Hand-over note: reservoir contractor, site visit

The customer clears silt from drinking-water reservoirs and settling ponds. Today he drains them or sends divers, and he wants to do neither. He needs a tethered, tracked underwater dredging robot that loosens the silt and sends it ashore by hose. It also carries ballast or tools on its back. With his sister companies we expect 60 a year.

What it must do:
- Work in 30 m of fresh water, in silt and sand, sealed to IP68.
- Drive up and down 30 degree concrete ramps, also in air, with up to 300 kg bolted on top. The load's centre of gravity is at most 50 mm above its mounting face. It must hold on the ramp if the power fails.
- Travel at 2 km/h, straddle stones 120 mm high and climb a 100 mm ledge.
- Clean a strip at least 600 mm wide, and cut 40 mm below the floor that the tracks stand on.
- Survive running into a hidden kerb while dredging.
- Pass grit of 8 mm without jamming. His discharge hose is 38 mm (1½ inch).
- Land upright on its tracks when it is lowered in.

What it must fit:
- A gate 1,000 mm wide and a transport cradle 1,900 mm long. Height is at most 600 mm with the digging gear lowered.
- A davit rated at 300 kg, without the payload.
- A shore supply of 380 V three-phase, 4.3 kW, over a 50 m tether.

His fitters will change wearing parts and sealed electrical units on site with hand tools.

The build cost should stay near 15,000 euros at this volume, with no large tooling bill.

# The design

**1. The ramp sets the drive.** I budget 200 kg for the robot, so 500 kg laden. On 30 degrees that pulls 500 × 9.81 × 0.5 = 2.45 kN. The track's cords run 65 mm from the sprocket's axis, so each sprocket needs 2,450 × 0.065 / 2 = 80 Nm before friction. A 1.5 kW motor gives 9.5 Nm at 1,500 r/min. Through 15:1 at 80% that is 114 Nm at 100 r/min, or 2.45 km/h. A 10:1 reducer gives only 76 Nm, and 20:1 only 1.8 km/h. Brakes in the motors are to hold the ramp.

**2. Motors lie lengthwise.** There are 550 mm between the tracks. Two in-line drives with 520 mm motors don't fit across that. Size 063 worm reducers turn the drive through 90 degrees, so the motors point forward under the deck. Steering is by a difference in track speed.

**3. Each sprocket gets its own bearing.** It sits 203 mm outboard of the reducer's middle. These sums take bending from the track's pull only, without its pre-tension. Carried by the reducer alone, a 25 mm shaft sees 1,754 N × 147 mm / 1,534 mm³ = 168 MPa at rated torque, and 369 MPa at the 250 Nm peak. A pedestal with a 6206 bearing halves this: the reducer then holds 1,754 × 114.5 / 88.5 = 2.27 kN, and the 25 mm section at its mouth sees 2,269 N × 56 mm / 1,534 mm³ = 83 MPa. The bearing carries 1,754 × 203 / 88.5 = 4 kN. A shim aligns pedestal and reducer. Oil at 0.3 bar above the water, from a compensator, fills the reducers and the room between the pedestal's seals, so leakage goes outward. For drinking water, all oil and grease is food-grade, also in the bought units; the reducers' rating with it is to be confirmed. The customer has yet to say which drinking-water approval paint, rubber and plastics need.

**4. Tracks that climb and stay on.** The tracks are 170 mm wide at 720 mm centres. The raised idler leaves the belt 125 mm above the floor at the front, so a 100 mm ledge meets the sloping run. Fixed road wheels stand 635 mm apart. Between them, two sprung cranks let the small wheels rise about 26 mm. Two rows of guide horns run inside the wheel discs and astride idler and sprocket. A screw draws each idler back 40 mm to fit the track, and can push it 20 mm forward as the track stretches.

**5. Payload over the tracks, not over the tail.** Four M12 lugs centre the load at y = 45. If the robot's own centre is at the tracks' mid-length and 260 mm up, the laden centre is 449 mm up and 310 mm ahead of the rear wheel's contact: atan(310/449) = 35 degrees. A load centred at y = 200 leaves 217 mm, and tips at 26 degrees.

**6. A painted tube frame.** The cost aim rules out a stainless frame. S235 tubes are sawn, laser-cut plates are welded on, and nearly all tubes are welded shut and leak-tested. Closed-end rivet nuts give threads without opening them. The guide tubes stay open and are packed with grease.

**7. The pump goes to the silt.** A pump ashore must suck. Slurry at 1.3 t/m³ weighs 30 × 0.3 = 9 m of water more than the water around it, and the atmosphere offers only about 10 m. So a 0.75 kW pump rides on the dredge head. Its intake slots are 9 mm wide and the gap round the impeller is 11.5 mm, so grit that enters can pass.

**8. An auger sweeps the strip to the middle.** Left- and right-hand flights work under a 704 mm hood. A gear motor on the hood's end would stand about 55 mm outside the track and meet walls first. A sealed chain case drives the auger at its middle instead: 39 Nm × 15/11 × 0.95 = 51 Nm. A screwed-on bar of 450 HB steel takes the wear at the lip.

**9. The head lifts, and gives when struck.** The pump slopes at 40 degrees and hangs from a hinge under the deck, which saves length. A self-locking electric push rod moves it 15 degrees down and 30 up. At rated track torque the lip takes 3.5 kN, at full depth 498 mm below the hinge. The rod's lever is then 231 mm, so it takes 3.5 × 498 / 231 = 7.5 kN, about 8 with the head's weight, and can push 10. Empty, but grown to 230 kg, the robot carries 0.5 × 230 × 0.68² = 53 J at full speed. A rigid mount with 2 mm of give would turn that into 53 kN, against a holding rating of 18. So the rod's rear eye sits on a rocker that leans on a polyurethane buffer. At an estimated 950 N/mm over 13 mm it absorbs 80 J.

**10. Heat and bulk stay ashore.** The rectifier, braking resistor, pump contactor and auger inverter stand on the bank. The finned aluminium housing holds the servo modules, controller and 24 V supply. At 3 bar its 11 mm lid sees about 0.5 × 0.3 × 166² / 11² = 34 MPa. Every lead has a wet-mate plug, so the housing comes out closed. The tether leaves through a bend restrictor; pump and auger leads loop at the head's hinge.

**11. Floats beside the deck.** Two 160 mm aluminium floats displace about 20 litres in all, high up, to help the robot land upright. Placed on the deck they would break the 600 mm height limit.

**Making, at 60 a year**
- Frame, hood and guard: sawn tube and laser-cut sheet, bent and welded; no dedicated press tools except the dies for the auger flights.
- Wheels and idlers: turned acetal; 120 to 480 of each kind a year don't pay for moulds.
- Pedestals, wheel hangers, chain case and housing: milled aluminium, with the running seats bored or reamed.
- Shafts and pins: turned stainless steel; the drive shaft's seal tracks are hardened and ground.
- Bought: tracks, motors, reducers, push rod, damper strut, bearings, seals, connectors.

**Assembly and service**
1. Weld the frame, leak-test its welds with the holes plugged, and paint it.
2. Fit idler forks, wheels, cranks and springs.
3. Fit drives, pick the pedestal shims, and tighten the reducer feet once the shafts turn freely.
4. Draw the idlers back, push the tracks on from the side, and tension them.
5. Hang strut, buffer, rocker and push rod in the frame. Build pump, chain case and auger into the head; pin it to the frame, then connect strut and rod to it.
6. Test the electrical housing on the bench, slide it in and plug it up.
7. Close the frame's vents with sealed rivets; add deck, guard and floats.

In service, with the track off, the discs of road wheels, bogie wheels and rollers come off after one set screw each, and the cutting bar after eight screws.

**Check against the brief**
- 30 m, IP68: to be pressure-tested.
- 30 degrees with 300 kg: missed, because a hard stop can tip it. Torque isn't shown: 114 Nm against 80 (85 if the robot weighs 230 kg) leaves 29 for track friction and the drag of hose and tether, which are to be measured, as is the motors' heat in air; tipping at about 35 degrees and grip on wet concrete to be tested. Yet at 30 degrees a stop at just 9.81 × (0.866 × 310/449 − 0.5) = 0.96 m/s² starts it tipping. The road wheels must stand further apart, how far to be worked out for brakes closing at full speed; ledges may get harder to climb.
- Holding without power: brakes fitted; each must hold 85 / 15 = 5.7 Nm at the motor, a rating that the model doesn't specify yet; to be tested.
- 2 km/h: met, 2.45.
- 120 mm stones: met, 140 with the head raised. 100 mm ledge: to be tested.
- Strip: met, 704 mm wide. Depth: to be tested. The lip reaches 46 mm below the floor, but the rocker lets the head float upward, so in firm ground only the drag on the lip and what the lift spring leaves of the head's weight hold it down.
- Kerb strike: to be tested. Laden, 80 J is reached at about 2 km/h, and sooner if the tracks keep pushing, so faster travel needs the head raised. Such a strike bends the rocker's pin at nearly 290 MPa. Annealed 316 yields at little over 200, so the pin is made from cold-drawn bar with a yield point of at least 350 MPa. Tracks that keep pushing at rated torque add 3.5 kN × 25 mm of lip travel = 88 J, more than the buffer takes at any speed. So with the head down, the controller must cap track speed and torque, at limits to be worked out first and then proved in the test.
- 8 mm grit: to be tested. The screen and the pump's gaps pass it, and so do the auger's. Flights of 100 mm would run only 3 mm from the hood and might pinch it; at 88 mm the gap is 3 + 6 = 9 mm, but with their 56 mm pitch they move about 29% less silt per turn than 100 mm flights at 58. Their inner ends and the heads of the core's screws stop just over 9 mm short of the steel shoe round the chain case.
- Discharge: the 38 mm hose fits. Delivery from 30 m is to be tested: the slurry's extra weight takes 0.9 of the pump's planned 1 bar, so dense mud will flow slowly. At depth, the operator runs auger and tracks slower to thin it: at 1.1 t/m³ it takes 30 × 0.1 = 3 m, or 0.3 bar, at the price of output.
- Upright landing: to be tested.
- Width: met, 890 mm. Length: met, at most 1,715 mm at any head angle, with the bend restrictor. Height: met, 531 mm with the head lowered; the raised outlet reaches about 615.
- Davit: met on the 200 kg budget; the finished parts may come nearer 230, to be weighed.
- 4.3 kW: not shown, even with a limit in the controller. On estimated efficiencies only 0.15 to 0.3 kW is left, before the tether's losses; the draw is to be measured, and the tracks' power cut if it is too high. Flat out, the motors' shaft ratings alone make 4.1 kW before losses. So while the pump or the auger runs, the two track motors get 1.2 kW together at their shafts, enough for full pull at 1 km/h. With the auger at twice its rated torque that draws 1.2/0.8 + 0.75/0.75 + 0.74/0.7 + 0.4 for the 24 V supply = 4.0 kW. With pump and auger off, the tracks' full 3 kW draws 3/0.8 + 0.4 = 4.15 kW.
- Tether: 50 m planned; voltage drop to be tested.
- Site service: plugs and screws serve it; to be tried with the fitters.
- Cost: not costed. Painted steel, standard drives and made parts without moulds serve it, but quotes must be added up against the 15,000 euros.
- Tooling: not shown. It needs dies for the flights, a former for spinning the float ends, and a mould for the track unless a maker stocks its 41 mm pitch; all are to be quoted.
- Another tight spot: only 7.5 mm separates the housing's lid screws from the motors above.

The model that follows doesn't have the wider wheel spacing yet. I won't release it before that spacing, the reducers' rating with food-grade oil, the drinking-water approval that the materials need, the brakes' rating, the cost with its tooling, and the caps on track speed and torque with the head down are settled.

design.py (build123d, millimetres) builds the pieces and their assembly, and ends with product, the parts list, where each made piece names the folder of its shop programs. Its other words: bodies: what moves as one, the first standing still; joins: how the copies of a body hold; joints: a tree, each at 0 in the pose drawn; stops: copies that meet at the end of a range; loops: pins that close a linkage; couples: gears, screws, belts and cables; springs: their two ends; cables: drawn only; order: each copy with the way it comes from, and how far; show: about six seconds of the product at work; bends: pressed aside as the other moves; digs: goes into the ground; carries: the load of its use; yearly: how many are made in a year; spec: the ratings, loads, sizes and flows of such a product; drives: what moves each axis; tools: tool points with their payload. Part 1 of 5:

FILE: design.py
"""Tracked underwater dredging robot. x across (left track at +x), y from front to rear, z up."""
import math
from collections import defaultdict, namedtuple
from contextlib import contextmanager

from build123d import *


# ---------------------------------------------------------------- stock
T_MESH, T_FLIGHT, T_STRAP, T_DECK, T3, T5, T6, T8, T10, T13, T19 = 1.21, 2.66, 3.42, 2.28, 3.04, 4.76, 6.35, 7.94, 9.53, 12.7, 19.05
PITCH = {3: 0.5, 4: 0.7, 5: 0.8, 6: 1.0, 8: 1.25, 10: 1.5, 12: 1.75}
CLEAR = {3: 3.4, 4: 4.5, 5: 5.5, 6: 6.6, 8: 9, 10: 11, 12: 13}
BEAM, GUIDE, STEM = (50, 50, 3), (45, 45, 3), (38, 38, 3)  # tubes: width, height, wall
RAIL, POST, CROSS = (45, 25, 2.5), (75, 25, 2.5), (40, 40, 2.5)
DECK_RAIL, DECK_CROSS = (40, 25, 2.5), (30, 40, 3)
DECK_FRONT_TUBE, ANCHOR_TUBE = (30, 40, 4), (60, 40, 3)  # these two carry the head
TUBE_CORNER = 1.5  # outside radius, in walls
# Every tube of the frame but the guide tubes is welded shut and leak-tested, so that it stays dry inside; its threads are closed-end rivet nuts, set in sealant
RIVET_NUTS = {5: (7, 19, 5), 6: (9, 23, 6), 8: (11, 26, 8)}  # hole, length, where the thread starts
RIVET_NUT_END = 1.5
KEY_SLEEVE, GUARD_BUSH_D = (20, 2), 12  # welded through both walls of a tube

# ---------------------------------------------------------------- frame
FRAME_X = 253  # outer face of the side frames
RAIL_X = FRAME_X - RAIL[1] / 2
INNER_X = FRAME_X - RAIL[1]
GROUND_CLEARANCE = 140
RAIL_TOP = GROUND_CLEARANCE + RAIL[0]
DECK_TOP = 517
DECK_UNDER = DECK_TOP - DECK_RAIL[0]
DECK_FRONT, DECK_REAR, FRAME_REAR = -293, 385, 607
DECK_CROSS_Y = (45, DECK_REAR - DECK_CROSS[0] / 2)
CROSS_Y = (-385, 440, 531)
OUTRIGGER_Y = (-200, 230)  # clear of the bogie wheels, also with their buffers crushed
BRACE_TOP, BRACE_SLOPE = 400, 40
STAY_TOP = 300
DECK_W, DECK_PANELS = 496, ((41, 275), (276, 359))  # front and rear edge of each
DECK_PLATE_Y = 200  # a cross tube lies under the deck plate
PAYLOAD_Y, PAYLOAD_SPAN, PAYLOAD_TOP = DECK_CROSS_Y[0], 500, DECK_TOP + 8  # centred over the tracks, so that 300 kg stand on 30 degrees
POST_VENT = (5, -25, 412)  # diameter, place across the front post, height; sealed rivets close it after welding
TETHER_D, TETHER_Z, TETHER_FACE, TETHER_SCREW = 20, 197, 600, 28
RESTRICTOR_FLANGE, RESTRICTOR_L = (78, 42, 10), 200
DECK_SCREW_Y = (72, 246, 336)
STRIP_SCREW_X = [76 * k for k in range(-3, 4)]

# ---------------------------------------------------------------- running gear
TRACK_X, TRACK_W, TRACK_T = 360, 170, 24
GROOVE_W, GROOVE_DEPTH = 24, 5
CHANNEL_W, CHANNEL_DEPTH = 20, 3  # idler and sprocket run in it, on the drive bars
BAR_D, POCKET_DEPTH = 14, 16  # round-nosed drive bars, and the pockets between them for the sprocket's teeth
SPOIL_RAMP = (14, 76)  # each pocket runs out on a ramp at both sides, up which the tooth squeezes the spoil
HORN_X, HORN_H, HORN_ROOT, HORN_TIP = 25, 18, (20, 28), (10, 22)  # two rows of guide horns, inside the wheels' discs and astride idler and sprocket
CORD_DEPTH = CHANNEL_DEPTH + BAR_D / 2  # the cords run beside the pockets and set their pitch
BEAM_Z, BEAM_FRONT, BEAM_REAR, BEAM_NOSE = 170, -357, 397, 30
BEAM_TOP, BEAM_UNDER = BEAM_Z + BEAM[0] / 2, BEAM_Z - BEAM[0] / 2
WHEEL_D, SMALL_D, WHEEL_IN, WHEEL_OUT = 140, 118, 40, 70
WHEEL_Y, WHEEL_Z = (-298, 337), TRACK_T + WHEEL_D / 2
DRIVE_FLOOR = RAIL_TOP + T10
DRIVE_HEIGHT = 72
SPROCKET_Y, SPROCKET_Z, SPROCKET_R = 531, DRIVE_FLOOR + DRIVE_HEIGHT, 55
TEETH, TOOTH_R, TOOTH_W, GULLET_R, TOOTH_FLANK = 10, 69, 18, BAR_D / 2 + 0.5, 25
TOP_RUN = SPROCKET_Z + SPROCKET_R
IDLER_R = 86
IDLER_Y, IDLER_Z = -500, TOP_RUN - IDLER_R
ROLLER_Y, ROLLER_Z = 212, TOP_RUN - SMALL_D / 2
AXLE_BORE, AXLE_D, SEAT_D, AXLE_END = 20, 19.92, 18, 62
BUSH_D, BUSH_L, BUSH_FLANGE, BUSH_LIP = 25, 18, 34, 3.5
BUSH_BORE = 20.25  # closes by 0.1 when it is pressed in, and a little more in water
GRIT_SEAL, GRIT_SEAT = (19.5, 2), (23.3, 2.3)  # an O-ring in each bush's flange keeps the grease in and the sand out
DOG_Z, DOG_D, DOG_GROOVE = 51.5, 5.5, (14, 6)  # each disc's set screw, and the axle's groove for its dog point
HANGER_W, HANGER_L, FOOT_L, FOOT_T, FOOT_SCREW = 40, 46, 88, 8, 35
HUB_IN = HANGER_W / 2 + BUSH_LIP + 0.5
BOGIE_Y, BOGIE_REACH = 15, 112
BOGIE_DROP = BEAM_Z - TRACK_T - SMALL_D / 2 + 0.2  # the wheels sink 0.2 into the rubber
CRANK_X, CRANK_LEG, CRANK_ARM, CRANK_TOP, CRANK_LAP = 25.8, 46, 42, 92, 22
SLEEVE_D, SLEEVE_L = 32, 72
DROOP_D, DROOP_L = 12, 70  # a pin through each crank's plates rests on the beam, so that no wheel drops onto the scraper
DROOP_SEAT = DROOP_D - 0.02  # reamed under size, so that it grips every ISO 2338 m6 pin
DROOP_Z = (BEAM[0] + DROOP_D) / 2
SPRING_Z, SPRING_D, SPRING_WIRE = 70, 42, 6
SPRING_L = 2 * BOGIE_REACH - CRANK_LEG
BUFFER_D, BUFFER_H, BUFFER_Y = 25, 20, 128
BUMP = round(math.degrees(math.atan2(BOGIE_DROP, BOGIE_REACH) - math.asin((BEAM[0] / 2 + BUFFER_H + SLEEVE_D / 2) / math.hypot(BOGIE_REACH, BOGIE_DROP))), 1)
# A bronze bush is pressed into each crank plate and runs, greased, on a stainless sleeve; O-rings between the plates keep the sand out
PIVOT_PIN_D, PIVOT_D, PIVOT_GAP, PIVOT_SEAL, PIVOT_BUSH_L, PIVOT_LIP = 16, 22, 0.8, (25, 1), 5.3, 2
PIVOT_SLEEVE_L = T10 + 2 * PIVOT_GAP
PIVOT_END = BEAM[1] / 2 + PIVOT_SLEEVE_L + PIVOT_LIP
PIN_HEAD, SCRAPER_SCREW, SCRAPER_Z = 12, 9.5, -57
CAP_D, CAP_H, CAP_WEB = 30, 13, 4.5
GUIDE_FRONT, GUIDE_REAR, GUIDE_Z = -312, -203, BEAM_TOP + GUIDE[0] / 2
TAKE_UP, STEM_L, FORK_NUT_L = 40, 105, 36
YOKE_Y = GUIDE_FRONT - TAKE_UP
FORK_X, FORK_H, FORK_NOSE, FORK_RECESS = 26.5, 50, 27, 4
FORK_PAD, FORK_STEP = 17, 1  # the nose stands proud round the axle's cap
THRUST_PLATE, THRUST_SCREW = (106, 42), 39

# ---------------------------------------------------------------- track drives: worm reducer size 063, motor flange IEC 80 B14
DRIVE_X, WORM_RISE, RATIO = 157, 63, 15
REDUCER_FACE, REDUCER_BORE, REDUCER_HUB, INPUT_FLANGE = 51.5, 25, 56, 95
REDUCER_FEET = [(a * 42.5, b * 50) for a in (-1, 1) for b in (-1, 1)]
REDUCER_FOOT, COVER_PCD, MOTOR_PCD = 8, 95, 100
MOTOR_D, MOTOR_L = 80, 520
PEDESTAL_X, PEDESTAL_W, PEDESTAL_R, PEDESTAL_FOOT, PEDESTAL_SCREW, PEDESTAL_DOWEL = 244, 40, 38, 15, 56, 43
PEDESTAL_DOWEL_D, PEDESTAL_SLOT_L = 8, 9  # one dowel stands in a reamed hole and the other in a slot, so that any pedestal fits any frame
SHIM_T = 0.46  # picked at assembly, to bring the pedestal in line with the reducer's hollow shaft
PEDESTAL_H = DRIVE_HEIGHT - SHIM_T
BEARING_D, BEARING_W, SEAL_W = 62, 16, 7  # 6206 between two shaft seals
INNER_SEAL_D, WEB_D, WEB_T, CIRCLIP_GROOVE = 52, 46, 6.5, (65, 2.15)  # the bearing stands between a web and a DIN 472 circlip
FLINGERS, FLINGER_W = {30: 47, 35: 52}, 4.5  # axial seals that turn with the shaft and throw the spoil off each shaft seal: bore and outside
FLINGER_STRETCH = 1  # its free bore is so much under the shaft: 3 per cent
REDUCER_NIPPLES = (-20, 0)  # from the compensator, and on to the pedestal
DRIVE_PLATE_X, DRIVE_PLATE_Y = (100, PEDESTAL_X + PEDESTAL_W / 2), (-101, 72)
DRIVE_WINDOW = (54, 120, 12)  # lets the mud out from under the reducer
SHAFT_IN, SHAFT_STEP, HUB_FROM, HUB_TO = DRIVE_X - REDUCER_HUB + 1, DRIVE_X + REDUCER_HUB, TRACK_X - 50, TRACK_X + 16
KEYS = ((DRIVE_X, 63), ((HUB_FROM + HUB_TO) / 2, 63))  # DIN 6885 A 8 x 7: middle and length
KEY_FLOOR = REDUCER_BORE / 2 - 4

# ---------------------------------------------------------------- floats and guard
FLOAT_D, FLOAT_WALL, BARREL_WALL, FLOAT_L, FLOAT_X, FLOAT_Y = 160, T3, 3, 350, 340, 20
CONE_L, CONE_R, DOME_L, DOME_SEAM = 90, 58, 45, 1  # the seam between dome and cone is a step, spun in
STRAP_W, STRAP_GAP, FLOAT_LUG = 40, 2, 25
STRAP_Y = [FLOAT_Y + k * (FLOAT_L - STRAP_W) / 2 for k in (-1, 1)]
FLOAT_Z = DECK_UNDER - FLOAT_LUG - T_STRAP - STRAP_GAP / 2
GUARD_FRONT, GUARD_LOW, GUARD_BORDER, GUARD_BROW, GUARD_LAP = 360, 220, 22, 30, 7
GUARD_LINE = [(FRAME_REAR, GUARD_LOW), (FRAME_REAR, 384), (484, DECK_TOP), (GUARD_FRONT, DECK_TOP)]
GUARD_SCREW_Y, GUARD_SCREW_Z, GUARD_SCREW_X = 371, (240, 490), (-190, 0, 190)
MESH_PITCH, MESH_HOLE = 13, 11

# ---------------------------------------------------------------- dredge head: x across, n square to the pump, s along it from the hood's back
HEAD_Y, HEAD_Z, HEAD_TILT = -719, 172, 40
HOOD_W, HOOD_BACK, HOOD_TOP, HOOD_FLARE, HOOD_BOTTOM = 704, 53, 100, 15, 96
HOOD_LINE = [(-HOOD_BACK, -T3 - HOOD_BOTTOM), (-HOOD_BACK, -T3), (HOOD_BACK, -T3),
             (HOOD_BACK + HOOD_TOP * math.sin(math.radians(HOOD_FLARE)), -T3 - HOOD_TOP * math.cos(math.radians(HOOD_FLARE)))][::-1]
SCREEN_X, SCREEN_SLOT = [37 + 15 * k for k in range(8)], (9, 72)  # intake screen: what passes it is smaller than the gap round the impeller
LIP_BAR, LIP_BAR_TIP, LIP_BEVEL, LIP_SCREW_S = 38, -105, 35, -88  # a renewable cutting bar under the hood's lip
LIP_SCREW_X = [k * (60 + 90 * i) for k in (-1, 1) for i in range(4)]
HOOD_RIB_X, TOE_GAP = (180, 338), 0.7  # the gap under the ribs' toes takes the thickest wear plate and its paint
HOOD_VENTS, HOOD_VENT_D = ((46, -22), (-46, -22), (62, -76)), 5  # in each end plate
FUNNEL_W, FUNNEL_LINE = 92, [(160, 0), (50, 55), (-50, 55), (-160, 0)]
NECK_D, NECK_WALL, NECK_FROM, NECK_TO, NECK_PCD = 82, 3, 55 + T3, 128, 104
AUGER_S, AUGER_D, AUGER_PITCH, AUGER_TURNS, CORE_D = -57, 88, 56, 5, 38  # flights and screw heads keep 9 from hood and shoe, so that grit of 8 passes
CORE_FROM, CORE_TO, CORE_BOLT, ROOT_GAP, JOURNAL_PCD = 26, 323, 43, 0.15, 60
CORE_NOSE, CORE_NOSE_D = 25.3, 34  # each core's nose bears on the sprocket's sleeve, and keeps the auger off the case's seals and the shoe
FLIGHT_FROM, FLIGHT_START, CORE_BOLT_AT = 39.5, -120, 72  # degrees about x: the flights from the top, the cores' screws from the chain's line
NOTCH_X, NOTCH_N, NOTCH_S, FLOOR_NOTCH_S = 25.5, 9, -66, 52  # the chain case passes through the hood's lower corner and the funnel's floor
SHOE_TOP, SHOE_NOSE, SHOE_HEEL = 47, -100, -70  # inner faces of the steel shoe round the chain case; the cutting bar lands before it
# The auger's drive: a chain ISO 606 08B-1 in a sealed case leads out of the hood to a worm gear motor, size 040, beside the pump
CHAIN_PITCH, CHAIN_ROLLER, CHAIN_PLATE, CHAIN_INNER, CHAIN_W, CHAIN_TOOTH_W = 12.7, 8.51, 11.8, 7.75, 17, 7.2
CHAIN_LINKS, CHAIN_TEETH, CHAIN_SPAN, CHAIN_TILT = 42, (15, 11), 183.8, 43
CASE_T, CASE_ROOM, CASE_WALL, CASE_ROOM_R, CASE_BOSS_R = 25, 11, 5, (37.5, 30.5), 46
CASE_SCREWS, CASE_DOWELS, CASE_MOUNTS = (56, 9), (72, 109), (92, 126)  # along the chain, from the auger's axis
SLEEVE_SEAT, CASE_BORE, PINION_SEAT, PINION_PCD = 35, 47, 55, 75
GEAR_REACH, GEAR_HUB, GEAR_BORE, GEAR_WORM, GEAR_TILT = 97, 39, 18, 40, 10
GEAR_MOTOR_D, GEAR_MOTOR_L, GEAR_INPUT = 96, 190, 70
CASING_S = NECK_TO + T8
JOINT_S, COLLAR_S, TOP_S, CAP_S = 208, 252, 385, 440
LUG_PCD, LUG_D, LUG_BLEND, LUG_BLANK = 135, 14, 6, 75
CASING_R, COLLAR_R, BARREL_R, CAP_R, NECK_FLANGE_D = 69, 62, 56, 57, 130
CASING_LUG, LOW_LUG, TOP_LUG, CAP_LUG = 23, 20, 25, 23
SHEAR_SLEEVE, NECK_DOWEL = (8, 6.5, 12), (10, 16)  # a spring sleeve round each lug screw, and two dowels at the neck, take the hood's twist
SHEAR_SEAT = 8.1  # in casing and cap: the upper part of the sleeve's H12 band, in which it still grips and takes up the seats' scatter
OUTLET_S, OUTLET_D, OUTLET_BORE, OUTLET_SEAT, OUTLET_TOP, OUTLET_PCD, OUTLET_FLANGE, GASKET_T = 174, 38, 32, 65, 77, 60, 78, 1.5
ELBOW_R, TAIL_L = 38, 28
OIL_PLUG_S, CAP_GLAND_S, SPOT_DEPTH = 239, 421, 2
LOW_BEARING_S, STACK_S, IMPELLER_S = 259, (292, 360), (171, 190, 195)
IMPELLER_D, VANES, TIP_GAP = 98, 4, 11.5

# ---------------------------------------------------------------- head lift
HINGE_Y, HINGE_Z, STRUT_Y, STRUT_Z, ANCHOR_Y = -296, 452, -292, 392, -22
CHEEK_X = 30
HINGE_TUBE_D, HINGE_TUBE_L, HINGE_PIN_PCD, HINGE_FLANGE = 36, 200, 33, (46, 5)  # a wide hinge takes a push at one end of the hood
LUG_X = HINGE_TUBE_L / 2 + BUSH_LIP + 0.5
LIFT_SPRING, STRUT_TRAVEL = (-252, -96), (-20, 40)
ROD_END_W, SEAT_T = 16, 4
PUSH_Y, BASE_Y, PUSH_Z = -495, -85, 246  # the push rod's two eyes: it acts on the pump's casing, 206 below the hinge
STROKE = (-57, 93)  # the head goes 15 degrees down and 30 up
EYE_W, PUSH_LUG_X, CASING_FLAT, CASING_FLAT_S = 25, 13, 65, 184
# The push rod's rear eye sits on a rocker, whose foot leans on a polyurethane buffer: a strike of the lip squeezes it, and a hump lifts the foot off it
ROCKER_Y, ROCKER_Z, ROCKER_FACE, ROCKER_PIN, ROCKER_SWING = -88, 208, -12, (5, -40), (-18, 30)
LIFT_BUFFER_D, LIFT_BUFFER_L, LIFT_BUFFER_Z = 50, 60, 166
COMPENSATOR_D, COMPENSATOR_L, COMPENSATOR_Z, COMPENSATOR_Y = 44, 130, 456, LIFT_SPRING[1]
COMPENSATOR_PLATE, COMPENSATOR_SCREW, COMPENSATOR_PORT, NIPPLE = (2 * (CHEEK_X + T10), 56), 13, 12, (8, 18)

# ---------------------------------------------------------------- electrical housing, inside
CARRIER_H = 20  # low enough to keep the lid's screws clear of the overhanging track motors, also on a warped and loaded frame
BOX_Y, BOX_Z, BOX, BOX_ROOM, BOX_CORNER = 55, GROUND_CLEARANCE + CARRIER_H, (320, 210), (276, 166), 12
TUB_H, TUB_FLOOR, LID_H, LID_TOP = 70, 12, 46, 11
RIB_PITCH, RIB_W, RIB_DEPTH = 29, 12, 10
SEAL_LINE, SEAL_GROOVE, SEAL_CORD = (287, 177, 17.5), (4, 2.3), 3
LID_SCREWS = [(a * 151, b * 96) for a in (-1, 1) for b in (-1, 1)] + [(0, 99), (0, -99), (154, 0), (-154, 0)]
BOX_FEET = [(a * 154, b * 2 * RIB_PITCH) for a in (-1, 1) for b in (-1, 1)]
WALL_Y = BOX[1] / 2 - RIB_DEPTH
SOCKETS = {"left power": (119, 1, 40, 16), "left encoder": (86, 1, 40, 12), "right power": (-119, 1, 40, 16), "right encoder": (-86, 1, 40, 12),
           "tether": (42, 1, 36, 25), "pump": (114, -1, 29, 20), "auger": (70, -1, 29, 18), "lift": (-85, -1, 40, 14)}  # x, wall, height, thread: each kind of circuit has a shell of its own
UNITS = {"Servo drive": (76, 111, 60), "Terminal block": (70, 34, 40), "Power supply": (62, 200, 31)}  # bodies, without their ears
ON_FLOOR = [("Servo drive", 98, 0), ("Servo drive", -98, 0), ("Terminal block", -12, 55)]  # the power supply hangs in the lid
UNIT_EAR, UNIT_EAR_T, EARTH_AT, PROBE_AT, BOARD_SPOT = 10, 3, (48, 20), (42, -60), (-20, -26)
BOARD, BOARD_T, BOARD_HOLES, STANDOFF_H = (74, 104), 1.6, [(a * 28, b * 47) for a in (-1, 1) for b in (-1, 1)], 6
BOARD_SOCKETS = {"supply": (31, -23), "lift": (10.75, -46), "position": (-31, -27), "shore": (0, 40), "left": (17, 40), "right": (-17, 40), "leak": (-31, -14)}

# ================================================================ ways of building
X, Y, Z = Vector(1, 0, 0), Vector(0, 1, 0), Vector(0, 0, 1)
UP = (Align.CENTER, Align.CENTER, Align.MIN)
DOWN = (Align.CENTER, Align.CENTER, Align.MAX)
Bore = namedtuple("Bore", "at along d depth kind pitch", defaults=("drill", None))  # kind: drill, ream, tap, blind (a blind thread)


def sin(degrees):
    return math.sin(math.radians(degrees))


def cos(degrees):
    return math.cos(math.radians(degrees))


def tan(degrees):
    return math.tan(math.radians(degrees))


def place(origin, z=Z, x=None):
    return Location(Plane(origin=origin, x_dir=x, z_dir=z))


def circle_of(pcd, count, start=45):
    return [(pcd / 2 * cos(start + 360 * k / count), pcd / 2 * sin(start + 360 * k / count)) for k in range(count)]


def tap_drill(d, pitch=None):
    return round(d - (pitch or PITCH[d]) + 0.01, 1)


def pilot_depth(d, depth):
    return depth + 2 * PITCH[d]


def bore(holes):
    """Drills, reams and taps the part that is being built."""
    for h in holes:
        with Locations(place(h.at, h.along)):
            Cylinder(h.d / 2, h.depth, align=UP, mode=Mode.SUBTRACT)
            if h.kind == "blind":
                Cylinder(tap_drill(h.d) / 2, pilot_depth(h.d, h.depth), align=UP, mode=Mode.SUBTRACT)


def outline(points, plane=Plane.XY):
    with BuildSketch(plane) as sketch:
        Polygon(*points, align=None)
    return sketch.sketch


def turned(profile, holes=()):
    """A piece revolved about z from (radius, z) corners."""
    with BuildPart() as p:
        revolve(outline(profile, Plane.XZ), Axis.Z)
        bore(holes)
    return p.part


def plate(sketch, thickness, holes=()):
    with BuildPart() as p:
        extrude(sketch, amount=thickness, dir=Z)
        bore(holes)
    return p.part


def rectangle(w, h, r=1):
    with BuildSketch() as sketch:
        RectangleRounded(w, h, r)
    return sketch.sketch


def annulus(outside, inside):
    with BuildSketch() as sketch:
        Circle(outside / 2)
        Circle(inside / 2, mode=Mode.SUBTRACT)
    return sketch.sketch


def near(sketch, *points):
    return [sketch.vertices().sort_by_distance((*p, 0))[0] for p in points]


Tube = namedtuple("Tube", "section start end mitres holes", defaults=((0, 0), ()))


def sawn(tube):
    """A length of rectangular tube along z, mitred across its width."""
    (w, h, wall), (a, b) = tube.section, tube.mitres
    with BuildPart() as p:
        with BuildSketch(Plane.XY.offset(tube.start - w)):
            RectangleRounded(w, h, TUBE_CORNER * wall)
            RectangleRounded(w - 2 * wall, h - 2 * wall, (TUBE_CORNER - 1) * wall, mode=Mode.SUBTRACT)
        extrude(amount=tube.end - tube.start + 2 * w)
        split(bisect_by=Plane((0, 0, tube.start), z_dir=(-tan(a), 0, 1)), keep=Keep.TOP)
        split(bisect_by=Plane((0, 0, tube.end), z_dir=(-tan(b), 0, 1)), keep=Keep.BOTTOM)
        bore(tube.holes)
    return p.part


def outside_of(line, t):
    """The corners of a folded sheet's outer face, from those of its inner face (which turns to the left)."""
    points = [Vector(*p) for p in line]
    right = [(b - a).normalized().cross(Z) for a, b in zip(points, points[1:])]
    shifts = [right[0], *((m + n) / (1 + m.dot(n)) for m, n in zip(right, right[1:])), right[-1]]
    return [((p + s * t).X, (p + s * t).Y) for p, s in zip(points, shifts)]


def leg_plane(line, leg):
    """The inner face of one leg: x along it from its first corner, z into the fold."""
    a, b = Vector(*line[leg]), Vector(*line[leg + 1])
    return Plane(a, x_dir=b - a, z_dir=Z.cross(b - a))


def folded(line, t, width, cutouts=None):
    """Sheet folded along z at a radius of one thickness; cutouts: a sketch for each leg that has any."""
    outer = outside_of(line, t)
    with BuildPart() as p:
        with BuildSketch():
            with BuildLine():
                FilletPolyline(*line, radius=t)
                FilletPolyline(*outer, radius=2 * t)
                Line(line[0], outer[0])
                Line(line[-1], outer[-1])
            make_face()
        extrude(amount=width / 2, both=True)
        for leg, sketch in (cutouts or {}).items():
            plane = leg_plane(line, leg)
            extrude(plane.location * sketch, amount=t + 0.5, dir=-plane.z_dir, mode=Mode.SUBTRACT)
    return p.part


def sleeve(outside, inside, length, c=0.5):
    """Corners of a ring with broken edges."""
    a, b = inside / 2, outside / 2
    return [(a + c, 0), (b - c, 0), (b, c), (b, length - c), (b - c, length), (a + c, length), (a, length - c), (a, c)]


def rod(d, start, end, c=1):
    return [(0, start), (d / 2 - c, start), (d / 2, start + c), (d / 2, end - c), (d / 2 - c, end), (0, end)]


def tapped_ends(start, end, d=8, depth=20):
    return [Bore((0, 0, start), Z, d, depth, "blind"), Bore((0, 0, end), -Z, d, depth, "blind")]


def through(points, d, t, kind="drill"):
    return [Bore((x, y, t), -Z, d, t, kind) for x, y in points]


# ================================================================ frame weldment
def nut_holes(section, face, d, spots):
    """Holes for rivet nuts in one wall of a tube. face: its outward direction; spots: places along the tube."""
    half = (section[0] if face.X else section[1]) / 2
    return [Bore(face * half + Z * z, -face, RIVET_NUTS[d][0], section[2] + 1) for z in spots]


BEAM_TUBE = Tube(BEAM, BEAM_FRONT, BEAM_REAR, holes=[
    Bore((0, BEAM[1] / 2, BOGIE_Y), -Y, BUSH_D, BEAM[1]),
    *nut_holes(BEAM, -X, 8, [y + k * FOOT_SCREW for y in WHEEL_Y for k in (-1, 1)]),
    *nut_holes(BEAM, X, 8, [ROLLER_Y + k * FOOT_SCREW for k in (-1, 1)]),
    *nut_holes(BEAM, -X, 6, [BOGIE_Y + k * BUFFER_Y for k in (-1, 1)])])
BRACE_RUN = (BRACE_TOP - RAIL_TOP) / tan(BRACE_SLOPE)
RAIL_NOSE = DECK_FRONT - BRACE_RUN - RAIL[0] / 2 / tan(BRACE_SLOPE) + T3 / sin(BRACE_SLOPE)
BRACE_RISE = BRACE_TOP - RAIL[0] / 2 / cos(BRACE_SLOPE) - RAIL_TOP
STAY_RISE = STAY_TOP - RAIL[0] / 2 / cos(45) - RAIL_TOP
DECK_RAIL_FROM = DECK_FRONT + DECK_CROSS[0]
TUBES = {
    "Guide tube": Tube(GUIDE, GUIDE_FRONT, GUIDE_REAR),
    "Outrigger": Tube(CROSS, 0, TRACK_X - BEAM[1] / 2 - FRAME_X),
    "Side rail": Tube(RAIL, RAIL_NOSE, FRAME_REAR - T3, (90 - BRACE_SLOPE, 0), [  # a key reaches the bogie pin's screw through a sleeve
        Bore((BEAM_Z - RAIL_TOP + RAIL[0] / 2, RAIL[1] / 2, BOGIE_Y), -Y, KEY_SLEEVE[0], RAIL[1])]),
    "Cross tube": Tube(CROSS, -INNER_X, INNER_X),
    "Anchor tube": Tube(ANCHOR_TUBE, -INNER_X, INNER_X),
    "Front post": Tube(POST, RAIL_TOP, DECK_UNDER, holes=[Bore((POST_VENT[1], POST[1] / 2, POST_VENT[2]), -Y, POST_VENT[0], POST[1])]),
    "Rear post": Tube(RAIL, RAIL_TOP, DECK_UNDER, holes=[
        Bore((GUARD_SCREW_Y - DECK_REAR + RAIL[0] / 2, RAIL[1] / 2, GUARD_SCREW_Z[0]), -Y, GUARD_BUSH_D, RAIL[1])]),
    "Front brace": Tube(RAIL, 0, BRACE_RISE / sin(BRACE_SLOPE), (BRACE_SLOPE - 90, BRACE_SLOPE)),
    "Post stay": Tube(RAIL, 0, STAY_RISE / sin(45), (-45, 45)),
    "Deck rail": Tube(DECK_RAIL, DECK_RAIL_FROM, DECK_REAR - T3, holes=[
        *nut_holes(DECK_RAIL, X, 5, DECK_SCREW_Y),
        Bore((GUARD_SCREW_Z[1] - DECK_UNDER - DECK_RAIL[0] / 2, DECK_RAIL[1] / 2, GUARD_SCREW_Y), -Y, GUARD_BUSH_D, DECK_RAIL[1])]),
    "Deck front tube": Tube(DECK_FRONT_TUBE, T3 - FRAME_X, FRAME_X - T3, holes=nut_holes(DECK_FRONT_TUBE, Y, 5, STRIP_SCREW_X)),
    "Deck middle tube": Tube(DECK_CROSS, -INNER_X, INNER_X),
    "Deck rear tube": Tube(DECK_CROSS, -INNER_X, INNER_X, holes=[
        Bore((GUARD_SCREW_Y - DECK_CROSS_Y[1], DECK_CROSS[1] / 2, x), -Y, RIVET_NUTS[6][0], DECK_CROSS[2] + 1) for x in GUARD_SCREW_X]),
    "Fork stem": Tube(STEM, 0, STEM_L),
}


def beam_side():
    """The beam seen from the side, with its two sloping noses."""
    h = BEAM[0] / 2
    knees = [(BEAM_FRONT, h - BEAM_NOSE), (BEAM_REAR, h - BEAM_NOSE)]
    with BuildSketch() as s:
        Polygon((BEAM_FRONT, -h), (BEAM_REAR, -h), knees[1], (BEAM_REAR - BEAM_NOSE, h), (BEAM_FRONT + BEAM_NOSE, h), knees[0], align=None)
        fillet(near(s, *knees), T3)
    return s.sketch


def make_track_beam():
    with BuildPart() as p:
        add(sawn(BEAM_TUBE))
        extrude(Plane.ZX.location * beam_side(), amount=BEAM[1], both=True, mode=Mode.INTERSECT)
    return p.part


BEAM_CAP_LINE, BEAM_CAP_W = [(0, -BEAM[0] / 2 + 1), (0, BEAM[0] / 2 - BEAM_NOSE), (-BEAM_NOSE + 3, BEAM[0] / 2 - 3)], BEAM[1] - 2


def make_beam_cap():
    return folded(BEAM_CAP_LINE, T3, BEAM_CAP_W)


# The boss takes the clamp of the bogie pin through the beam; it is welded in its chamfers and dressed flush
BOSS_R, WELD_CHAMFER = BUSH_D / 2 - 0.02, 2
_end = [(PIVOT_PIN_D / 2, 0), (BOSS_R - WELD_CHAMFER, 0), (BOSS_R, WELD_CHAMFER)]
PIVOT_BOSS = [*_end, *((r, BEAM[1] - z) for r, z in _end[::-1])]


def make_pivot_boss():
    return turned(PIVOT_BOSS)


def make_guide_tube():
    """Open at both ends, and packed with grease."""
    return sawn(TUBES["Guide tube"])


def make_outrigger():
    return sawn(TUBES["Outrigger"])


def make_side_rail():
    return sawn(TUBES["Side rail"])


def make_cross_tube():
    return sawn(TUBES["Cross tube"])


def make_anchor_tube():
    return sawn(TUBES["Anchor tube"])


CARRIER_W = 44
CARRIER_LINE = [(CARRIER_W / 2, -CARRIER_H), (CARRIER_W / 2, -T3), (-CARRIER_W / 2, -T3), (-CARRIER_W / 2, -CARRIER_H)]


def carrier_cutouts():
    with BuildSketch() as s, Locations(*[(CARRIER_W / 2, x) for x, _ in BOX_FEET[::2]]):
        Circle(CLEAR[6] / 2)
    return {1: s.sketch}


def make_housing_carrier():
    """A channel that is open below, so that it drains and is painted all over"""
    return folded(CARRIER_LINE, T3, 2 * INNER_X, carrier_cutouts())


def make_key_sleeve():
    return plate(annulus(KEY_SLEEVE[0], KEY_SLEEVE[0] - 2 * KEY_SLEEVE[1]), RAIL[1])


GUARD_BUSH = rod(GUARD_BUSH_D - 0.04, -RAIL[1], 0)
GUARD_BUSH_HOLE = Bore((0, 0, 0), -Z, 6, 16, "blind")


def make_guard_bush():
    return turned(GUARD_BUSH, [GUARD_BUSH_HOLE])


def make_front_post():
    return sawn(TUBES["Front post"])


def make_rear_post():
    return sawn(TUBES["Rear post"])


def make_front_brace():
    return sawn(TUBES["Front brace"])


def make_post_stay():
    return sawn(TUBES["Post stay"])


def make_deck_rail():
    return sawn(TUBES["Deck rail"])


def make_deck_front_tube():
    return sawn(TUBES["Deck front tube"])


def make_deck_middle_tube():
    return sawn(TUBES["Deck middle tube"])


def make_deck_rear_tube():
    return sawn(TUBES["Deck rear tube"])


def make_rail_cap():
    return plate(rectangle(RAIL[0] / sin(BRACE_SLOPE) - 4, RAIL[1] - 1, 3), T3)


def tube_cap(section):
    return plate(rectangle(*section[:2], TUBE_CORNER * section[2]), T3)


def make_rail_end_cap():
    return tube_cap(RAIL)


def make_deck_rail_cap():
    return tube_cap(DECK_RAIL)


def make_deck_cap():
    return tube_cap(DECK_FRONT_TUBE)


THRUST_HOLES = [(k * THRUST_SCREW, 0) for k in (-1, 1)]
GUIDE_FLANGE_HOLES = through(THRUST_HOLES, 8, T10, "tap")


def make_guide_flange():
    with BuildSketch() as s:
        RectangleRounded(*THRUST_PLATE, 2)
        Circle(13.5, mode=Mode.SUBTRACT)
    return plate(s.sketch, T10, GUIDE_FLANGE_HOLES)


DRIVE_PLATE_HOLES = [*through([(PEDESTAL_X, k * PEDESTAL_SCREW) for k in (-1, 1)], 8, T10, "tap"),
                     *through([(PEDESTAL_X, k * PEDESTAL_DOWEL) for k in (-1, 1)], PEDESTAL_DOWEL_D, T10, "ream")]


def make_drive_plate():
    (x0, x1), (y0, y1) = DRIVE_PLATE_X, DRIVE_PLATE_Y
    with BuildSketch() as s:
        with Locations(((x0 + x1) / 2, (y0 + y1) / 2)):
            RectangleRounded(x1 - x0, y1 - y0, 6)
        with Locations(*[(DRIVE_X + x, y) for x, y in REDUCER_FEET]):
            Circle(CLEAR[8] / 2, mode=Mode.SUBTRACT)
        with Locations((DRIVE_X, 0)):
            RectangleRounded(*DRIVE_WINDOW, mode=Mode.SUBTRACT)
    return plate(s.sketch, T10, DRIVE_PLATE_HOLES)


def tangents(a, ra, b, rb):
    """Where the line that passes to the right of two circles touches them."""
    a, b = Vector(*a), Vector(*b)
    along = (b - a).normalized()
    k = (ra - rb) / (b - a).length
    normal = along * k + along.cross(Z) * math.sqrt(1 - k * k)
    return a + normal * ra, b + normal * rb


def wrap(circles):
    """The face inside a taut line round circles (centre, radius), listed anticlockwise; radius 0 is a corner."""
    runs = [tangents(*a, *b) for a, b in zip(circles, circles[1:] + circles[:1])]
    with BuildSketch() as s:
        with BuildLine():
            for (centre, r), before, after in zip(circles, runs[-1:] + runs[:-1], runs):
                if r:
                    TangentArc(before[1], after[0], tangent=before[1] - before[0])
                Line(*after)
        make_face()
    return s.sketch


HINGE_SCREWS = circle_of(HINGE_PIN_PCD, 2, 0)
HINGE_LUG_HOLES = [*through([(0, 0)], AXLE_BORE, T13, "ream"), *through(HINGE_SCREWS, 6, T13, "tap")]


def make_hinge_lug():
    """Its heel reaches up the back of the deck's tube."""
    top, back = DECK_UNDER - HINGE_Z, DECK_RAIL_FROM - HINGE_Y
    corners = [(back + 14, top - 8), (back + 8, top + 24), (back, top + 24), (back, top), (-4, top)]
    return plate(wrap([((0, 0), 24), *((corner, 0) for corner in corners)]), T13, HINGE_LUG_HOLES)


GUSSET_W = 60


def make_lug_gusset():
    with BuildSketch() as s:
        Polygon((0, 0), (0, -20), (8, -40), (GUSSET_W, -40), (GUSSET_W, 0), align=None)
        fillet(near(s, (GUSSET_W, -40)), 6)
    return plate(s.sketch, T5)


def make_anchor_pad():
    return plate(rectangle(150, DECK_CROSS[1] - 4, 10), T5)


CLEVIS_D = 12
ANCHOR_HOLES = through([(0, 0)], CLEVIS_D, T10, "ream")
ANCHOR_FACE = DECK_CROSS_Y[0] - DECK_CROSS[0] / 2 - T5


def make_anchor_plate():
    """Its heel reaches under the deck's tube, and its nose carries the compensator"""
    back, top, under = ANCHOR_FACE - ANCHOR_Y, DECK_TOP - 8 - STRUT_Z, DECK_UNDER - STRUT_Z
    nose = [(COMPENSATOR_Y + T6 - ANCHOR_Y, COMPENSATOR_Z - STRUT_Z + k * COMPENSATOR_PLATE[1] / 2) for k in (1, -1)]
    corners = [(back, 50), (back + 30, under - 14), (back + 30, under), (back, under), (back, top), (back - 45, top), *nose]
    with BuildSketch() as s:
        add(wrap([((0, 0), 17), *((corner, 0) for corner in corners)]))
        with Locations((-6, 66)):
            Circle(30, mode=Mode.SUBTRACT)
    return plate(s.sketch, T10, ANCHOR_HOLES)


COMPENSATOR_SCREWS, COMPENSATOR_PORTS = [(0, k * COMPENSATOR_SCREW) for k in (-1, 1)], [(k * COMPENSATOR_PORT, 0) for k in (-1, 1)]


def make_compensator_plate():
    with BuildSketch() as s:
        RectangleRounded(*COMPENSATOR_PLATE, 2)
        with Locations(*COMPENSATOR_SCREWS):
            Circle(CLEAR[6] / 2, mode=Mode.SUBTRACT)
        with Locations(*COMPENSATOR_PORTS):
            Circle(NIPPLE[0] / 2 + 1, mode=Mode.SUBTRACT)
    return plate(s.sketch, T6)


LIFT_BUFFER_Y = ROCKER_Y + ROCKER_FACE - LIFT_BUFFER_L
ANCHOR_TUBE_Y = LIFT_BUFFER_Y - T13 - ANCHOR_TUBE[0] / 2
ROCKER_HOLES = through([(0, 0)], AXLE_BORE, T10, "ream")
BUFFER_SEAT_HOLES = through([(0, 0)], 10, T13, "tap")


def make_push_rod_anchor():
    """Hooks over the anchor tube and carries the rocker, whose stop pin runs in its window"""
    wall, top = ANCHOR_TUBE_Y + ANCHOR_TUBE[0] / 2 - ROCKER_Y, RAIL_TOP - ROCKER_Z
    toe, low, knee = wall - ANCHOR_TUBE[0] + 6, top - ANCHOR_TUBE[1], (-30, top + 7)
    way = [Vector(*ROCKER_PIN).rotate(Axis.Z, angle) for angle in (ROCKER_SWING[0], 0, ROCKER_SWING[1])]
    corners = [knee, (toe, knee[1]), (toe, top), (wall, top), (wall, low), (8, low)]
    with BuildSketch() as s:
        add(wrap([((0, 0), 20), *((corner, 0) for corner in corners), (way[-1], 12.5)]))
        fillet(near(s, knee), 8)
        with BuildLine(mode=Mode.PRIVATE) as spine:
            ThreePointArc(*way)
        SlotArc(spine.edge(), DROOP_D + 0.6, mode=Mode.SUBTRACT)
    return plate(s.sketch, T10, ROCKER_HOLES)


def make_buffer_seat():
    return plate(rectangle(2 * CHEEK_X, LIFT_BUFFER_D), T13, BUFFER_SEAT_HOLES)


PAYLOAD_LUG_H = PAYLOAD_TOP - DECK_UNDER
PAYLOAD_LUGS = [(a * (INNER_X - FLOAT_LUG / 2), PAYLOAD_Y + b * PAYLOAD_SPAN / 2) for a in (1, -1) for b in (-1, 1)]
PAYLOAD_LUG_HOLES = [Bore((0, 0, PAYLOAD_LUG_H), -Z, 12, 24, "blind")]


def make_payload_lug():
    """The payload is bolted down on four of these, clear of the deck's screws; they also take DIN 580 M12 eye bolts for the crane"""
    with BuildPart() as p:
        Box(FLOAT_LUG, FLOAT_LUG, PAYLOAD_LUG_H, align=UP)
        bore(PAYLOAD_LUG_HOLES)
    return p.part


FLOAT_LUG_HOLES = [Bore((0, -FLOAT_LUG / 2, 0), Y, 8, 18, "blind")]


def make_float_lug():
    with BuildPart() as p:
        Box(FLOAT_LUG, FLOAT_LUG, STRAP_W)
        bore(FLOAT_LUG_HOLES)
    return p.part


TETHER_BRACKET_W, TETHER_BRACKET_H, TETHER_BRACKET_Z = 110, 70, 182
_root, _web = CROSS_Y[2] + CROSS[0] / 2, TETHER_FACE - T5
TETHER_LINE = [(TETHER_BRACKET_W / 2, _root), (TETHER_BRACKET_W / 2, _web), (-TETHER_BRACKET_W / 2, _web), (-TETHER_BRACKET_W / 2, _root)]


def tether_cutouts():
    """The tether is laid into an open slot, so that its plug stays on."""
    with BuildSketch() as s, Locations((TETHER_BRACKET_W / 2, TETHER_BRACKET_Z - TETHER_Z)):
        with Locations((0, -TETHER_D)):
            SlotCenterToCenter(2 * TETHER_D, TETHER_D + 4, rotation=90)
        with Locations((-TETHER_SCREW, 0), (TETHER_SCREW, 0)):
            Circle(CLEAR[8] / 2)
    return {1: s.sketch}


def make_tether_bracket():
    """Holds the tether's bend restrictor at the very tail, under the guard's edge"""
    return folded(TETHER_LINE, T5, TETHER_BRACKET_H, tether_cutouts())


def deck_panel(front, rear):
    with BuildSketch() as s:
        with Locations((0, (front + rear) / 2)):
            RectangleRounded(DECK_W, rear - front, 3)
        with Locations(*[(k * RAIL_X, y) for k in (-1, 1) for y in DECK_SCREW_Y]):
            Circle(CLEAR[5] / 2, mode=Mode.SUBTRACT)
        with Locations(*PAYLOAD_LUGS):
            RectangleRounded(FLOAT_LUG + 4, FLOAT_LUG + 4, 2, mode=Mode.SUBTRACT)
    return plate(s.sketch, T_DECK)


def make_deck_plate():
    return deck_panel(*DECK_PANELS[0])


def make_deck_rear_plate():
    return deck_panel(*DECK_PANELS[1])


def make_deck_strip():
    with BuildSketch() as s:
        RectangleRounded(2 * FRAME_X - 24, 20, 3)
        with Locations(*[(x, 0) for x in STRIP_SCREW_X]):
            Circle(CLEAR[5] / 2, mode=Mode.SUBTRACT)
    return plate(s.sketch, T3)


# ================================================================ track and wheels
TRACK_WHEELS = [((WHEEL_Y[0], WHEEL_Z), WHEEL_D / 2), ((WHEEL_Y[1], WHEEL_Z), WHEEL_D / 2), ((SPROCKET_Y, SPROCKET_Z), SPROCKET_R), ((IDLER_Y, IDLER_Z), IDLER_R)]


def track_line(out):
    return wrap([(centre, r + out) for centre, r in TRACK_WHEELS])


def horn_pair():
    """The origin lies on the cords, and x points into the loop."""
    with BuildPart() as p:
        for across in (-HORN_X, HORN_X):
            for height, size in ((CORD_DEPTH - 2, HORN_ROOT), (CORD_DEPTH + HORN_H, HORN_TIP)):
                with BuildSketch(Plane.YZ.offset(height)), Locations((0, across)):
                    Rectangle(*size)
            loft(ruled=True)
    return p.part


def spoil_ramps():
    (length, width), floor = SPOIL_RAMP, CORD_DEPTH - POCKET_DEPTH
    half = [(floor + 1, CHANNEL_W / 2 - 1), (CORD_DEPTH, width / 2), (CORD_DEPTH + 2, width / 2)]
    with BuildPart() as p:
        extrude(outline([*half, *((x, -z) for x, z in half[::-1])], Plane.XZ), amount=length / 2, both=True)
    return p.part


def make_track():
    inside, cords = (track_line(out).face().outer_wire() for out in (0, CORD_DEPTH))
    count = round(cords.length * TEETH / (2 * math.pi * (SPROCKET_R + CORD_DEPTH)))
    first = cords.param_at_point((SPROCKET_Y + SPROCKET_R + CORD_DEPTH, SPROCKET_Z, 0))
    points = [cords.position_at((first + k / 2 / count) % 1) for k in range(2 * count)]
    stations = [place(point, Z, inside.closest_points(point)[0] - point) for point in points]
    pockets, bars, ramps, horns = stations[::2], stations[1::2], spoil_ramps(), horn_pair()
    with BuildPart() as p:
        extrude(track_line(TRACK_T), amount=TRACK_W / 2, both=True)
        with BuildSketch():
            add(track_line(TRACK_T + 1))
            add(track_line(TRACK_T - GROOVE_DEPTH), mode=Mode.SUBTRACT)
        extrude(amount=GROOVE_W / 2, both=True, mode=Mode.SUBTRACT)
        extrude(track_line(0), amount=TRACK_W / 2, both=True, mode=Mode.SUBTRACT)
        with BuildSketch():
            add(track_line(POCKET_DEPTH))
            with Locations(*bars), Locations((-BAR_D / 2, 0)):
                SlotCenterToCenter(BAR_D, BAR_D, mode=Mode.SUBTRACT)
        extrude(amount=CHANNEL_W / 2, both=True, mode=Mode.SUBTRACT)
        with Locations(*pockets):
            add(ramps, mode=Mode.SUBTRACT)
        with Locations(*bars):
            add(horns)
    return p.part


def disc_profile(d, hub):
    """A wheel disc with a closed outer face; z is the distance from the track's middle."""
    r, seat = d / 2, SEAT_D / 2
    start = [(seat + 1, HUB_IN), (14, HUB_IN), (14, WHEEL_IN)] if hub else [(seat + 1, WHEEL_IN)]
    return [*start, (r - 1, WHEEL_IN), (r, WHEEL_IN + 1), (r, WHEEL_OUT - 3), (r - 3, WHEEL_OUT), (0, WHEEL_OUT),
            (0, AXLE_END + 1), (seat, AXLE_END + 1), (seat, start[0][1] + 1)]


ROAD_WHEEL, BOGIE_WHEEL, CARRIER_ROLLER = disc_profile(WHEEL_D, True), disc_profile(SMALL_D, False), disc_profile(SMALL_D, True)


SET_SCREW_L, SET_SCREW_DOG = 16, 4
SET_SCREW_R = DOG_GROOVE[0] / 2 + SET_SCREW_L


def disc_holes(d):
    """The set screw lies deep under the tread."""
    thread = SET_SCREW_R + 2
    return [Bore((d / 2, 0, DOG_Z), -X, 8.1, d / 2 - thread), Bore((thread, 0, DOG_Z), -X, 8, thread - DOG_GROOVE[0] / 2, "tap")]


def make_road_wheel():
    return turned(ROAD_WHEEL, disc_holes(WHEEL_D))


def make_bogie_wheel():
    return turned(BOGIE_WHEEL, disc_holes(SMALL_D))


def make_carrier_roller():
    return turned(CARRIER_ROLLER, disc_holes(SMALL_D))


DOG_SPAN = (DOG_Z - DOG_GROOVE[1] / 2, DOG_Z + DOG_GROOVE[1] / 2)


def axle_profile(shoulder):
    """A live axle; the discs are pushed onto its ends and locked in its grooves, and can be drawn off for new bushes"""
    seat, floor, (a, b) = SEAT_D / 2 + 0.04, DOG_GROOVE[0] / 2, DOG_SPAN
    half = [(AXLE_D / 2, shoulder - 0.3), (AXLE_D / 2 - 0.3, shoulder), (seat, shoulder), (seat, a), (floor, a), (floor, b), (seat, b),
            (seat, AXLE_END - 1), (seat - 1, AXLE_END), (0, AXLE_END)]
    return [(r, -z) for r, z in half[::-1]] + half


WHEEL_AXLE, BOGIE_AXLE = axle_profile(HUB_IN + 0.7), axle_profile(WHEEL_IN + 0.7)


def make_wheel_axle():
    return turned(WHEEL_AXLE)


def make_bogie_axle():
    return turned(BOGIE_AXLE)


def bush_profile(outside, inside, length, lip, seat=None):
    """A flanged bush; the flange bears on z = 0. seat: diameter and depth of a counterbore in the flange."""
    a, b = inside / 2, outside / 2
    mouth = [(seat[0] / 2, lip), (seat[0] / 2, lip - seat[1]), (a, lip - seat[1])] if seat else [(a + 0.5, lip), (a, lip - 0.5)]
    return [(a + 0.5, -length), (b - 0.5, -length), (b, 0.5 - length), (b, 0), (BUSH_FLANGE / 2, 0), (BUSH_FLANGE / 2, lip - 0.5),
            (BUSH_FLANGE / 2 - 0.5, lip), *mouth, (a, 0.5 - length)]


WHEEL_BUSH = bush_profile(BUSH_D + 0.08, BUSH_BORE, BUSH_L, BUSH_LIP, GRIT_SEAT)
HINGE_BUSH = bush_profile(BUSH_D + 0.05, AXLE_BORE + 0.03, BUSH_L, BUSH_LIP, GRIT_SEAT)
PIVOT_SLEEVE = bush_profile(PIVOT_D - 0.08, PIVOT_PIN_D, PIVOT_SLEEVE_L, PIVOT_LIP)
PIVOT_BUSH = sleeve(BUSH_D + 0.06, PIVOT_D + 0.05, PIVOT_BUSH_L, 0.2)

def make_wheel_bush():
    return turned(WHEEL_BUSH)


def make_hinge_bush():
    return turned(HINGE_BUSH)


def make_pivot_sleeve():
    return turned(PIVOT_SLEEVE)


def make_pivot_bush():
    return turned(PIVOT_BUSH)


def hanger_side(height):
    """A bearing block on its foot; the axle is the origin and the foot's face at y = height."""
    a, b, under = HANGER_L / 2, FOOT_L / 2, height - FOOT_T
    with BuildSketch() as s:
        Polygon((-a, -a), (a, -a), (a, under), (b, under), (b, height), (-b, height), (-b, under), (-a, under), align=None)
        fillet(near(s, (-a, -a), (a, -a)), 8)
        fillet(near(s, (-a, under), (a, under)), 5.1)
    return s.sketch


def hanger_holes(height):
    return [Bore((k * FOOT_SCREW, height, HANGER_W / 2), -Y, CLEAR[8], FOOT_T + 1) for k in (-1, 1)]


def hanger(height):
    with BuildPart() as p:
        extrude(hanger_side(height), amount=HANGER_W)
        with Locations((0, 0, HANGER_W)):
            CounterSinkHole(BUSH_D / 2, BUSH_D / 2 + 0.3, counter_sink_angle=90)
        bore(hanger_holes(height))
    return p.part


HANGER_H, ROLLER_POST_H = BEAM_UNDER - WHEEL_Z, ROLLER_Z - BEAM_TOP


def make_wheel_hanger():
    return hanger(HANGER_H)


def make_roller_post():
    return hanger(ROLLER_POST_H)


# ================================================================ bogie
CRANK_HOLES = [*through([(0, 0)], BUSH_D, T10, "ream"), *through([(-BOGIE_REACH, DROOP_Z)], DROOP_SEAT, T10, "ream")]
LAP_DEPTH = (T10 + PIVOT_GAP) / 2  # the two cranks lap like scissors


def crank_side():
    """The pivot is the origin; the peg on the leg's top seats the spring."""
    back, front, arm, foot = -BOGIE_REACH - CRANK_LEG / 2, -BOGIE_REACH + CRANK_LEG / 2, CRANK_ARM / 2, -BOGIE_DROP - 26
    with BuildSketch() as s:
        Polygon((back, foot), (front, foot), (front, -arm), (0, -arm), (0, arm), (front, arm), (front, CRANK_TOP), (back, CRANK_TOP), align=None)
        fillet(near(s, (front, -arm), (front, arm), (back, CRANK_TOP)), 25)
        fillet(near(s, (back, foot), (front, foot), (front, CRANK_TOP)), 2)
        Circle(arm)
        with Locations((front, SPRING_Z)):
            RectangleRounded(36, 27, 6)
        with Locations((-BOGIE_REACH, -BOGIE_DROP)):
            Circle(SLEEVE_D / 2 + 0.1, mode=Mode.SUBTRACT)
    return s.sketch


def make_crank_plate():
    with BuildPart() as p:
        extrude(crank_side(), amount=T10)
        with Locations((-CRANK_LAP, 0, 0)):
            Box(2 * CRANK_LAP, 2 * CRANK_ARM, LAP_DEPTH, align=(Align.MIN, Align.CENTER, Align.MIN), mode=Mode.SUBTRACT)
        bore(CRANK_HOLES)
    return p.part


CRANK_SLEEVE = sleeve(SLEEVE_D, BUSH_D, SLEEVE_L)


def make_crank_sleeve():
    return turned(CRANK_SLEEVE)


def make_bogie_spring():
    return plate(annulus(SPRING_D, SPRING_D - 2 * SPRING_WIRE), SPRING_L)


PIN_TOP = PIVOT_END + PIN_HEAD
_shank = PIVOT_PIN_D - 0.06
BOGIE_PIN = [*rod(_shank, 0.3 - PIVOT_END, PIVOT_END)[:3], (_shank / 2, PIVOT_END), (CAP_D / 2, PIVOT_END), *rod(CAP_D, PIVOT_END, PIN_TOP, 0.5)[3:]]
SCRAPER_SCREWS = [(k * SCRAPER_SCREW, 0) for k in (-1, 1)]
BOGIE_PIN_HOLES = [tapped_ends(0.3 - PIVOT_END, 0)[0], *[Bore((x, y, PIN_TOP), -Z, 5, 6.5, "blind") for x, y in SCRAPER_SCREWS]]


def make_bogie_pin():
    return turned(BOGIE_PIN, BOGIE_PIN_HOLES)


PIN_CAP = [(CLEAR[8] / 2, 0), (CAP_D / 2 - 0.5, 0), (CAP_D / 2, 0.5), (CAP_D / 2, CAP_H - 1.5), (CAP_D / 2 - 1.5, CAP_H), (7, CAP_H), (7, CAP_WEB), (CLEAR[8] / 2, CAP_WEB)]


def make_pin_cap():
    return turned(PIN_CAP)


def make_scraper_arm():
    with BuildSketch() as s:
        with Locations(*[(x * 1.3, -5) for x, _ in SCRAPER_SCREWS]):
            SlotOverall(48, 19.5, rotation=90)
        with Locations((0, SCRAPER_Z + 10)):
            RectangleRounded(2.6 * SCRAPER_SCREW + 19.5, 58, 2)
        with Locations(*SCRAPER_SCREWS):
            Circle(CLEAR[5] / 2, mode=Mode.SUBTRACT)
        with Locations((0, SCRAPER_Z)):
            Circle(CLEAR[8] / 2, mode=Mode.SUBTRACT)
    return plate(s.sketch, T5)


def make_scraper():
    """Strips mud from both bogie wheels; its ends keep 3 clear of them over their whole bump"""
    with BuildSketch() as s:
        Rectangle(150, 42)
        for angle in (0, BUMP):
            wheel = Vector(BOGIE_REACH, -BOGIE_DROP).rotate(Axis.Z, angle)
            with Locations((wheel.X, wheel.Y - SCRAPER_Z), (-wheel.X, wheel.Y - SCRAPER_Z)):
                Circle(SMALL_D / 2 + 3, mode=Mode.SUBTRACT)
        Circle(CLEAR[8] / 2, mode=Mode.SUBTRACT)
    return plate(s.sketch, T10)


# ================================================================ idler and its fork
IDLER_HUB = FORK_X - 0.5 - BUSH_LIP
_half = [(IDLER_R + CHANNEL_DEPTH, TOOTH_W / 2 - 1), (IDLER_R + CHANNEL_DEPTH - 1, TOOTH_W / 2), (35, TOOTH_W / 2), (35, IDLER_HUB - 1), (34, IDLER_HUB),
         (BUSH_D / 2 + 0.5, IDLER_HUB), (BUSH_D / 2, IDLER_HUB - 0.5)]
IDLER = [(r, -z) for r, z in _half[::-1]] + _half
IDLER_AXLE_END = FORK_X + T10 - 0.1
IDLER_AXLE = rod(AXLE_D, -IDLER_AXLE_END, IDLER_AXLE_END)


def make_idler():
    return turned(IDLER)


def make_idler_axle():
    return turned(IDLER_AXLE, tapped_ends(-IDLER_AXLE_END, IDLER_AXLE_END))


FORK_L = math.hypot(YOKE_Y - IDLER_Y, IDLER_Z - GUIDE_Z)
FORK_TILT = math.degrees(math.atan2(IDLER_Z - GUIDE_Z, YOKE_Y - IDLER_Y))
FORK_HOLES = through([(0, 0)], AXLE_BORE, T10, "ream")


def fork_recess():
    with BuildSketch() as s:
        with Locations((FORK_L / 2 + 3, 0)):
            RectangleRounded(FORK_L - 40, FORK_H - 20, 5)
    return s.sketch


def fork_side():
    with BuildSketch() as s:
        with Locations(((FORK_L - FORK_NOSE) / 2, 0)):
            RectangleRounded(FORK_L + FORK_NOSE, FORK_H, 2)
    return s.sketch


def make_fork_plate():
    with BuildPart() as p:
        extrude(fork_side(), amount=T10)
        with Locations((FORK_PAD, 0, T10)):
            Box(FORK_L, FORK_H, FORK_STEP, align=(Align.MIN, Align.CENTER, Align.MAX), mode=Mode.SUBTRACT)
        extrude(Pos(0, 0, T10) * fork_recess(), amount=-FORK_RECESS, mode=Mode.SUBTRACT)
        bore(FORK_HOLES)
    return p.part


def make_fork_yoke():
    return plate(rectangle(2 * FORK_X, GUIDE[0] - 2), T13, through([(0, 0)], CLEAR[12] + 1, T13))


def make_fork_stem():
    return sawn(TUBES["Fork stem"])


THRUST_PLATE_HOLES = through([(0, 0)], 12.2, T10)


def make_thrust_plate():
    with BuildSketch() as s:
        RectangleRounded(*THRUST_PLATE, 2)
        with Locations(*THRUST_HOLES):
            Circle(CLEAR[8] / 2, mode=Mode.SUBTRACT)
    return plate(s.sketch, T10, THRUST_PLATE_HOLES)


# ================================================================ sprocket and its shaft; z is the distance from the robot's middle
_in, _out = TRACK_X - TOOTH_W / 2, TRACK_X + TOOTH_W / 2
SPROCKET = [(13, HUB_FROM), (22, HUB_FROM), (23, HUB_FROM + 1), (23, _in), (TOOTH_R - 1, _in), (TOOTH_R, _in + 1), (TOOTH_R, _out - 1), (TOOTH_R - 1, _out),
            (46, _out), (46, _out + 2), (23, _out + 2), (23, HUB_TO - 1), (22, HUB_TO), (13, HUB_TO), (12.5, HUB_TO - 0.5), (12.5, HUB_FROM + 0.5)]
SPROCKET_KEYWAY = 15.8
GULLET_AT = SPROCKET_R + CHANNEL_DEPTH + GULLET_R
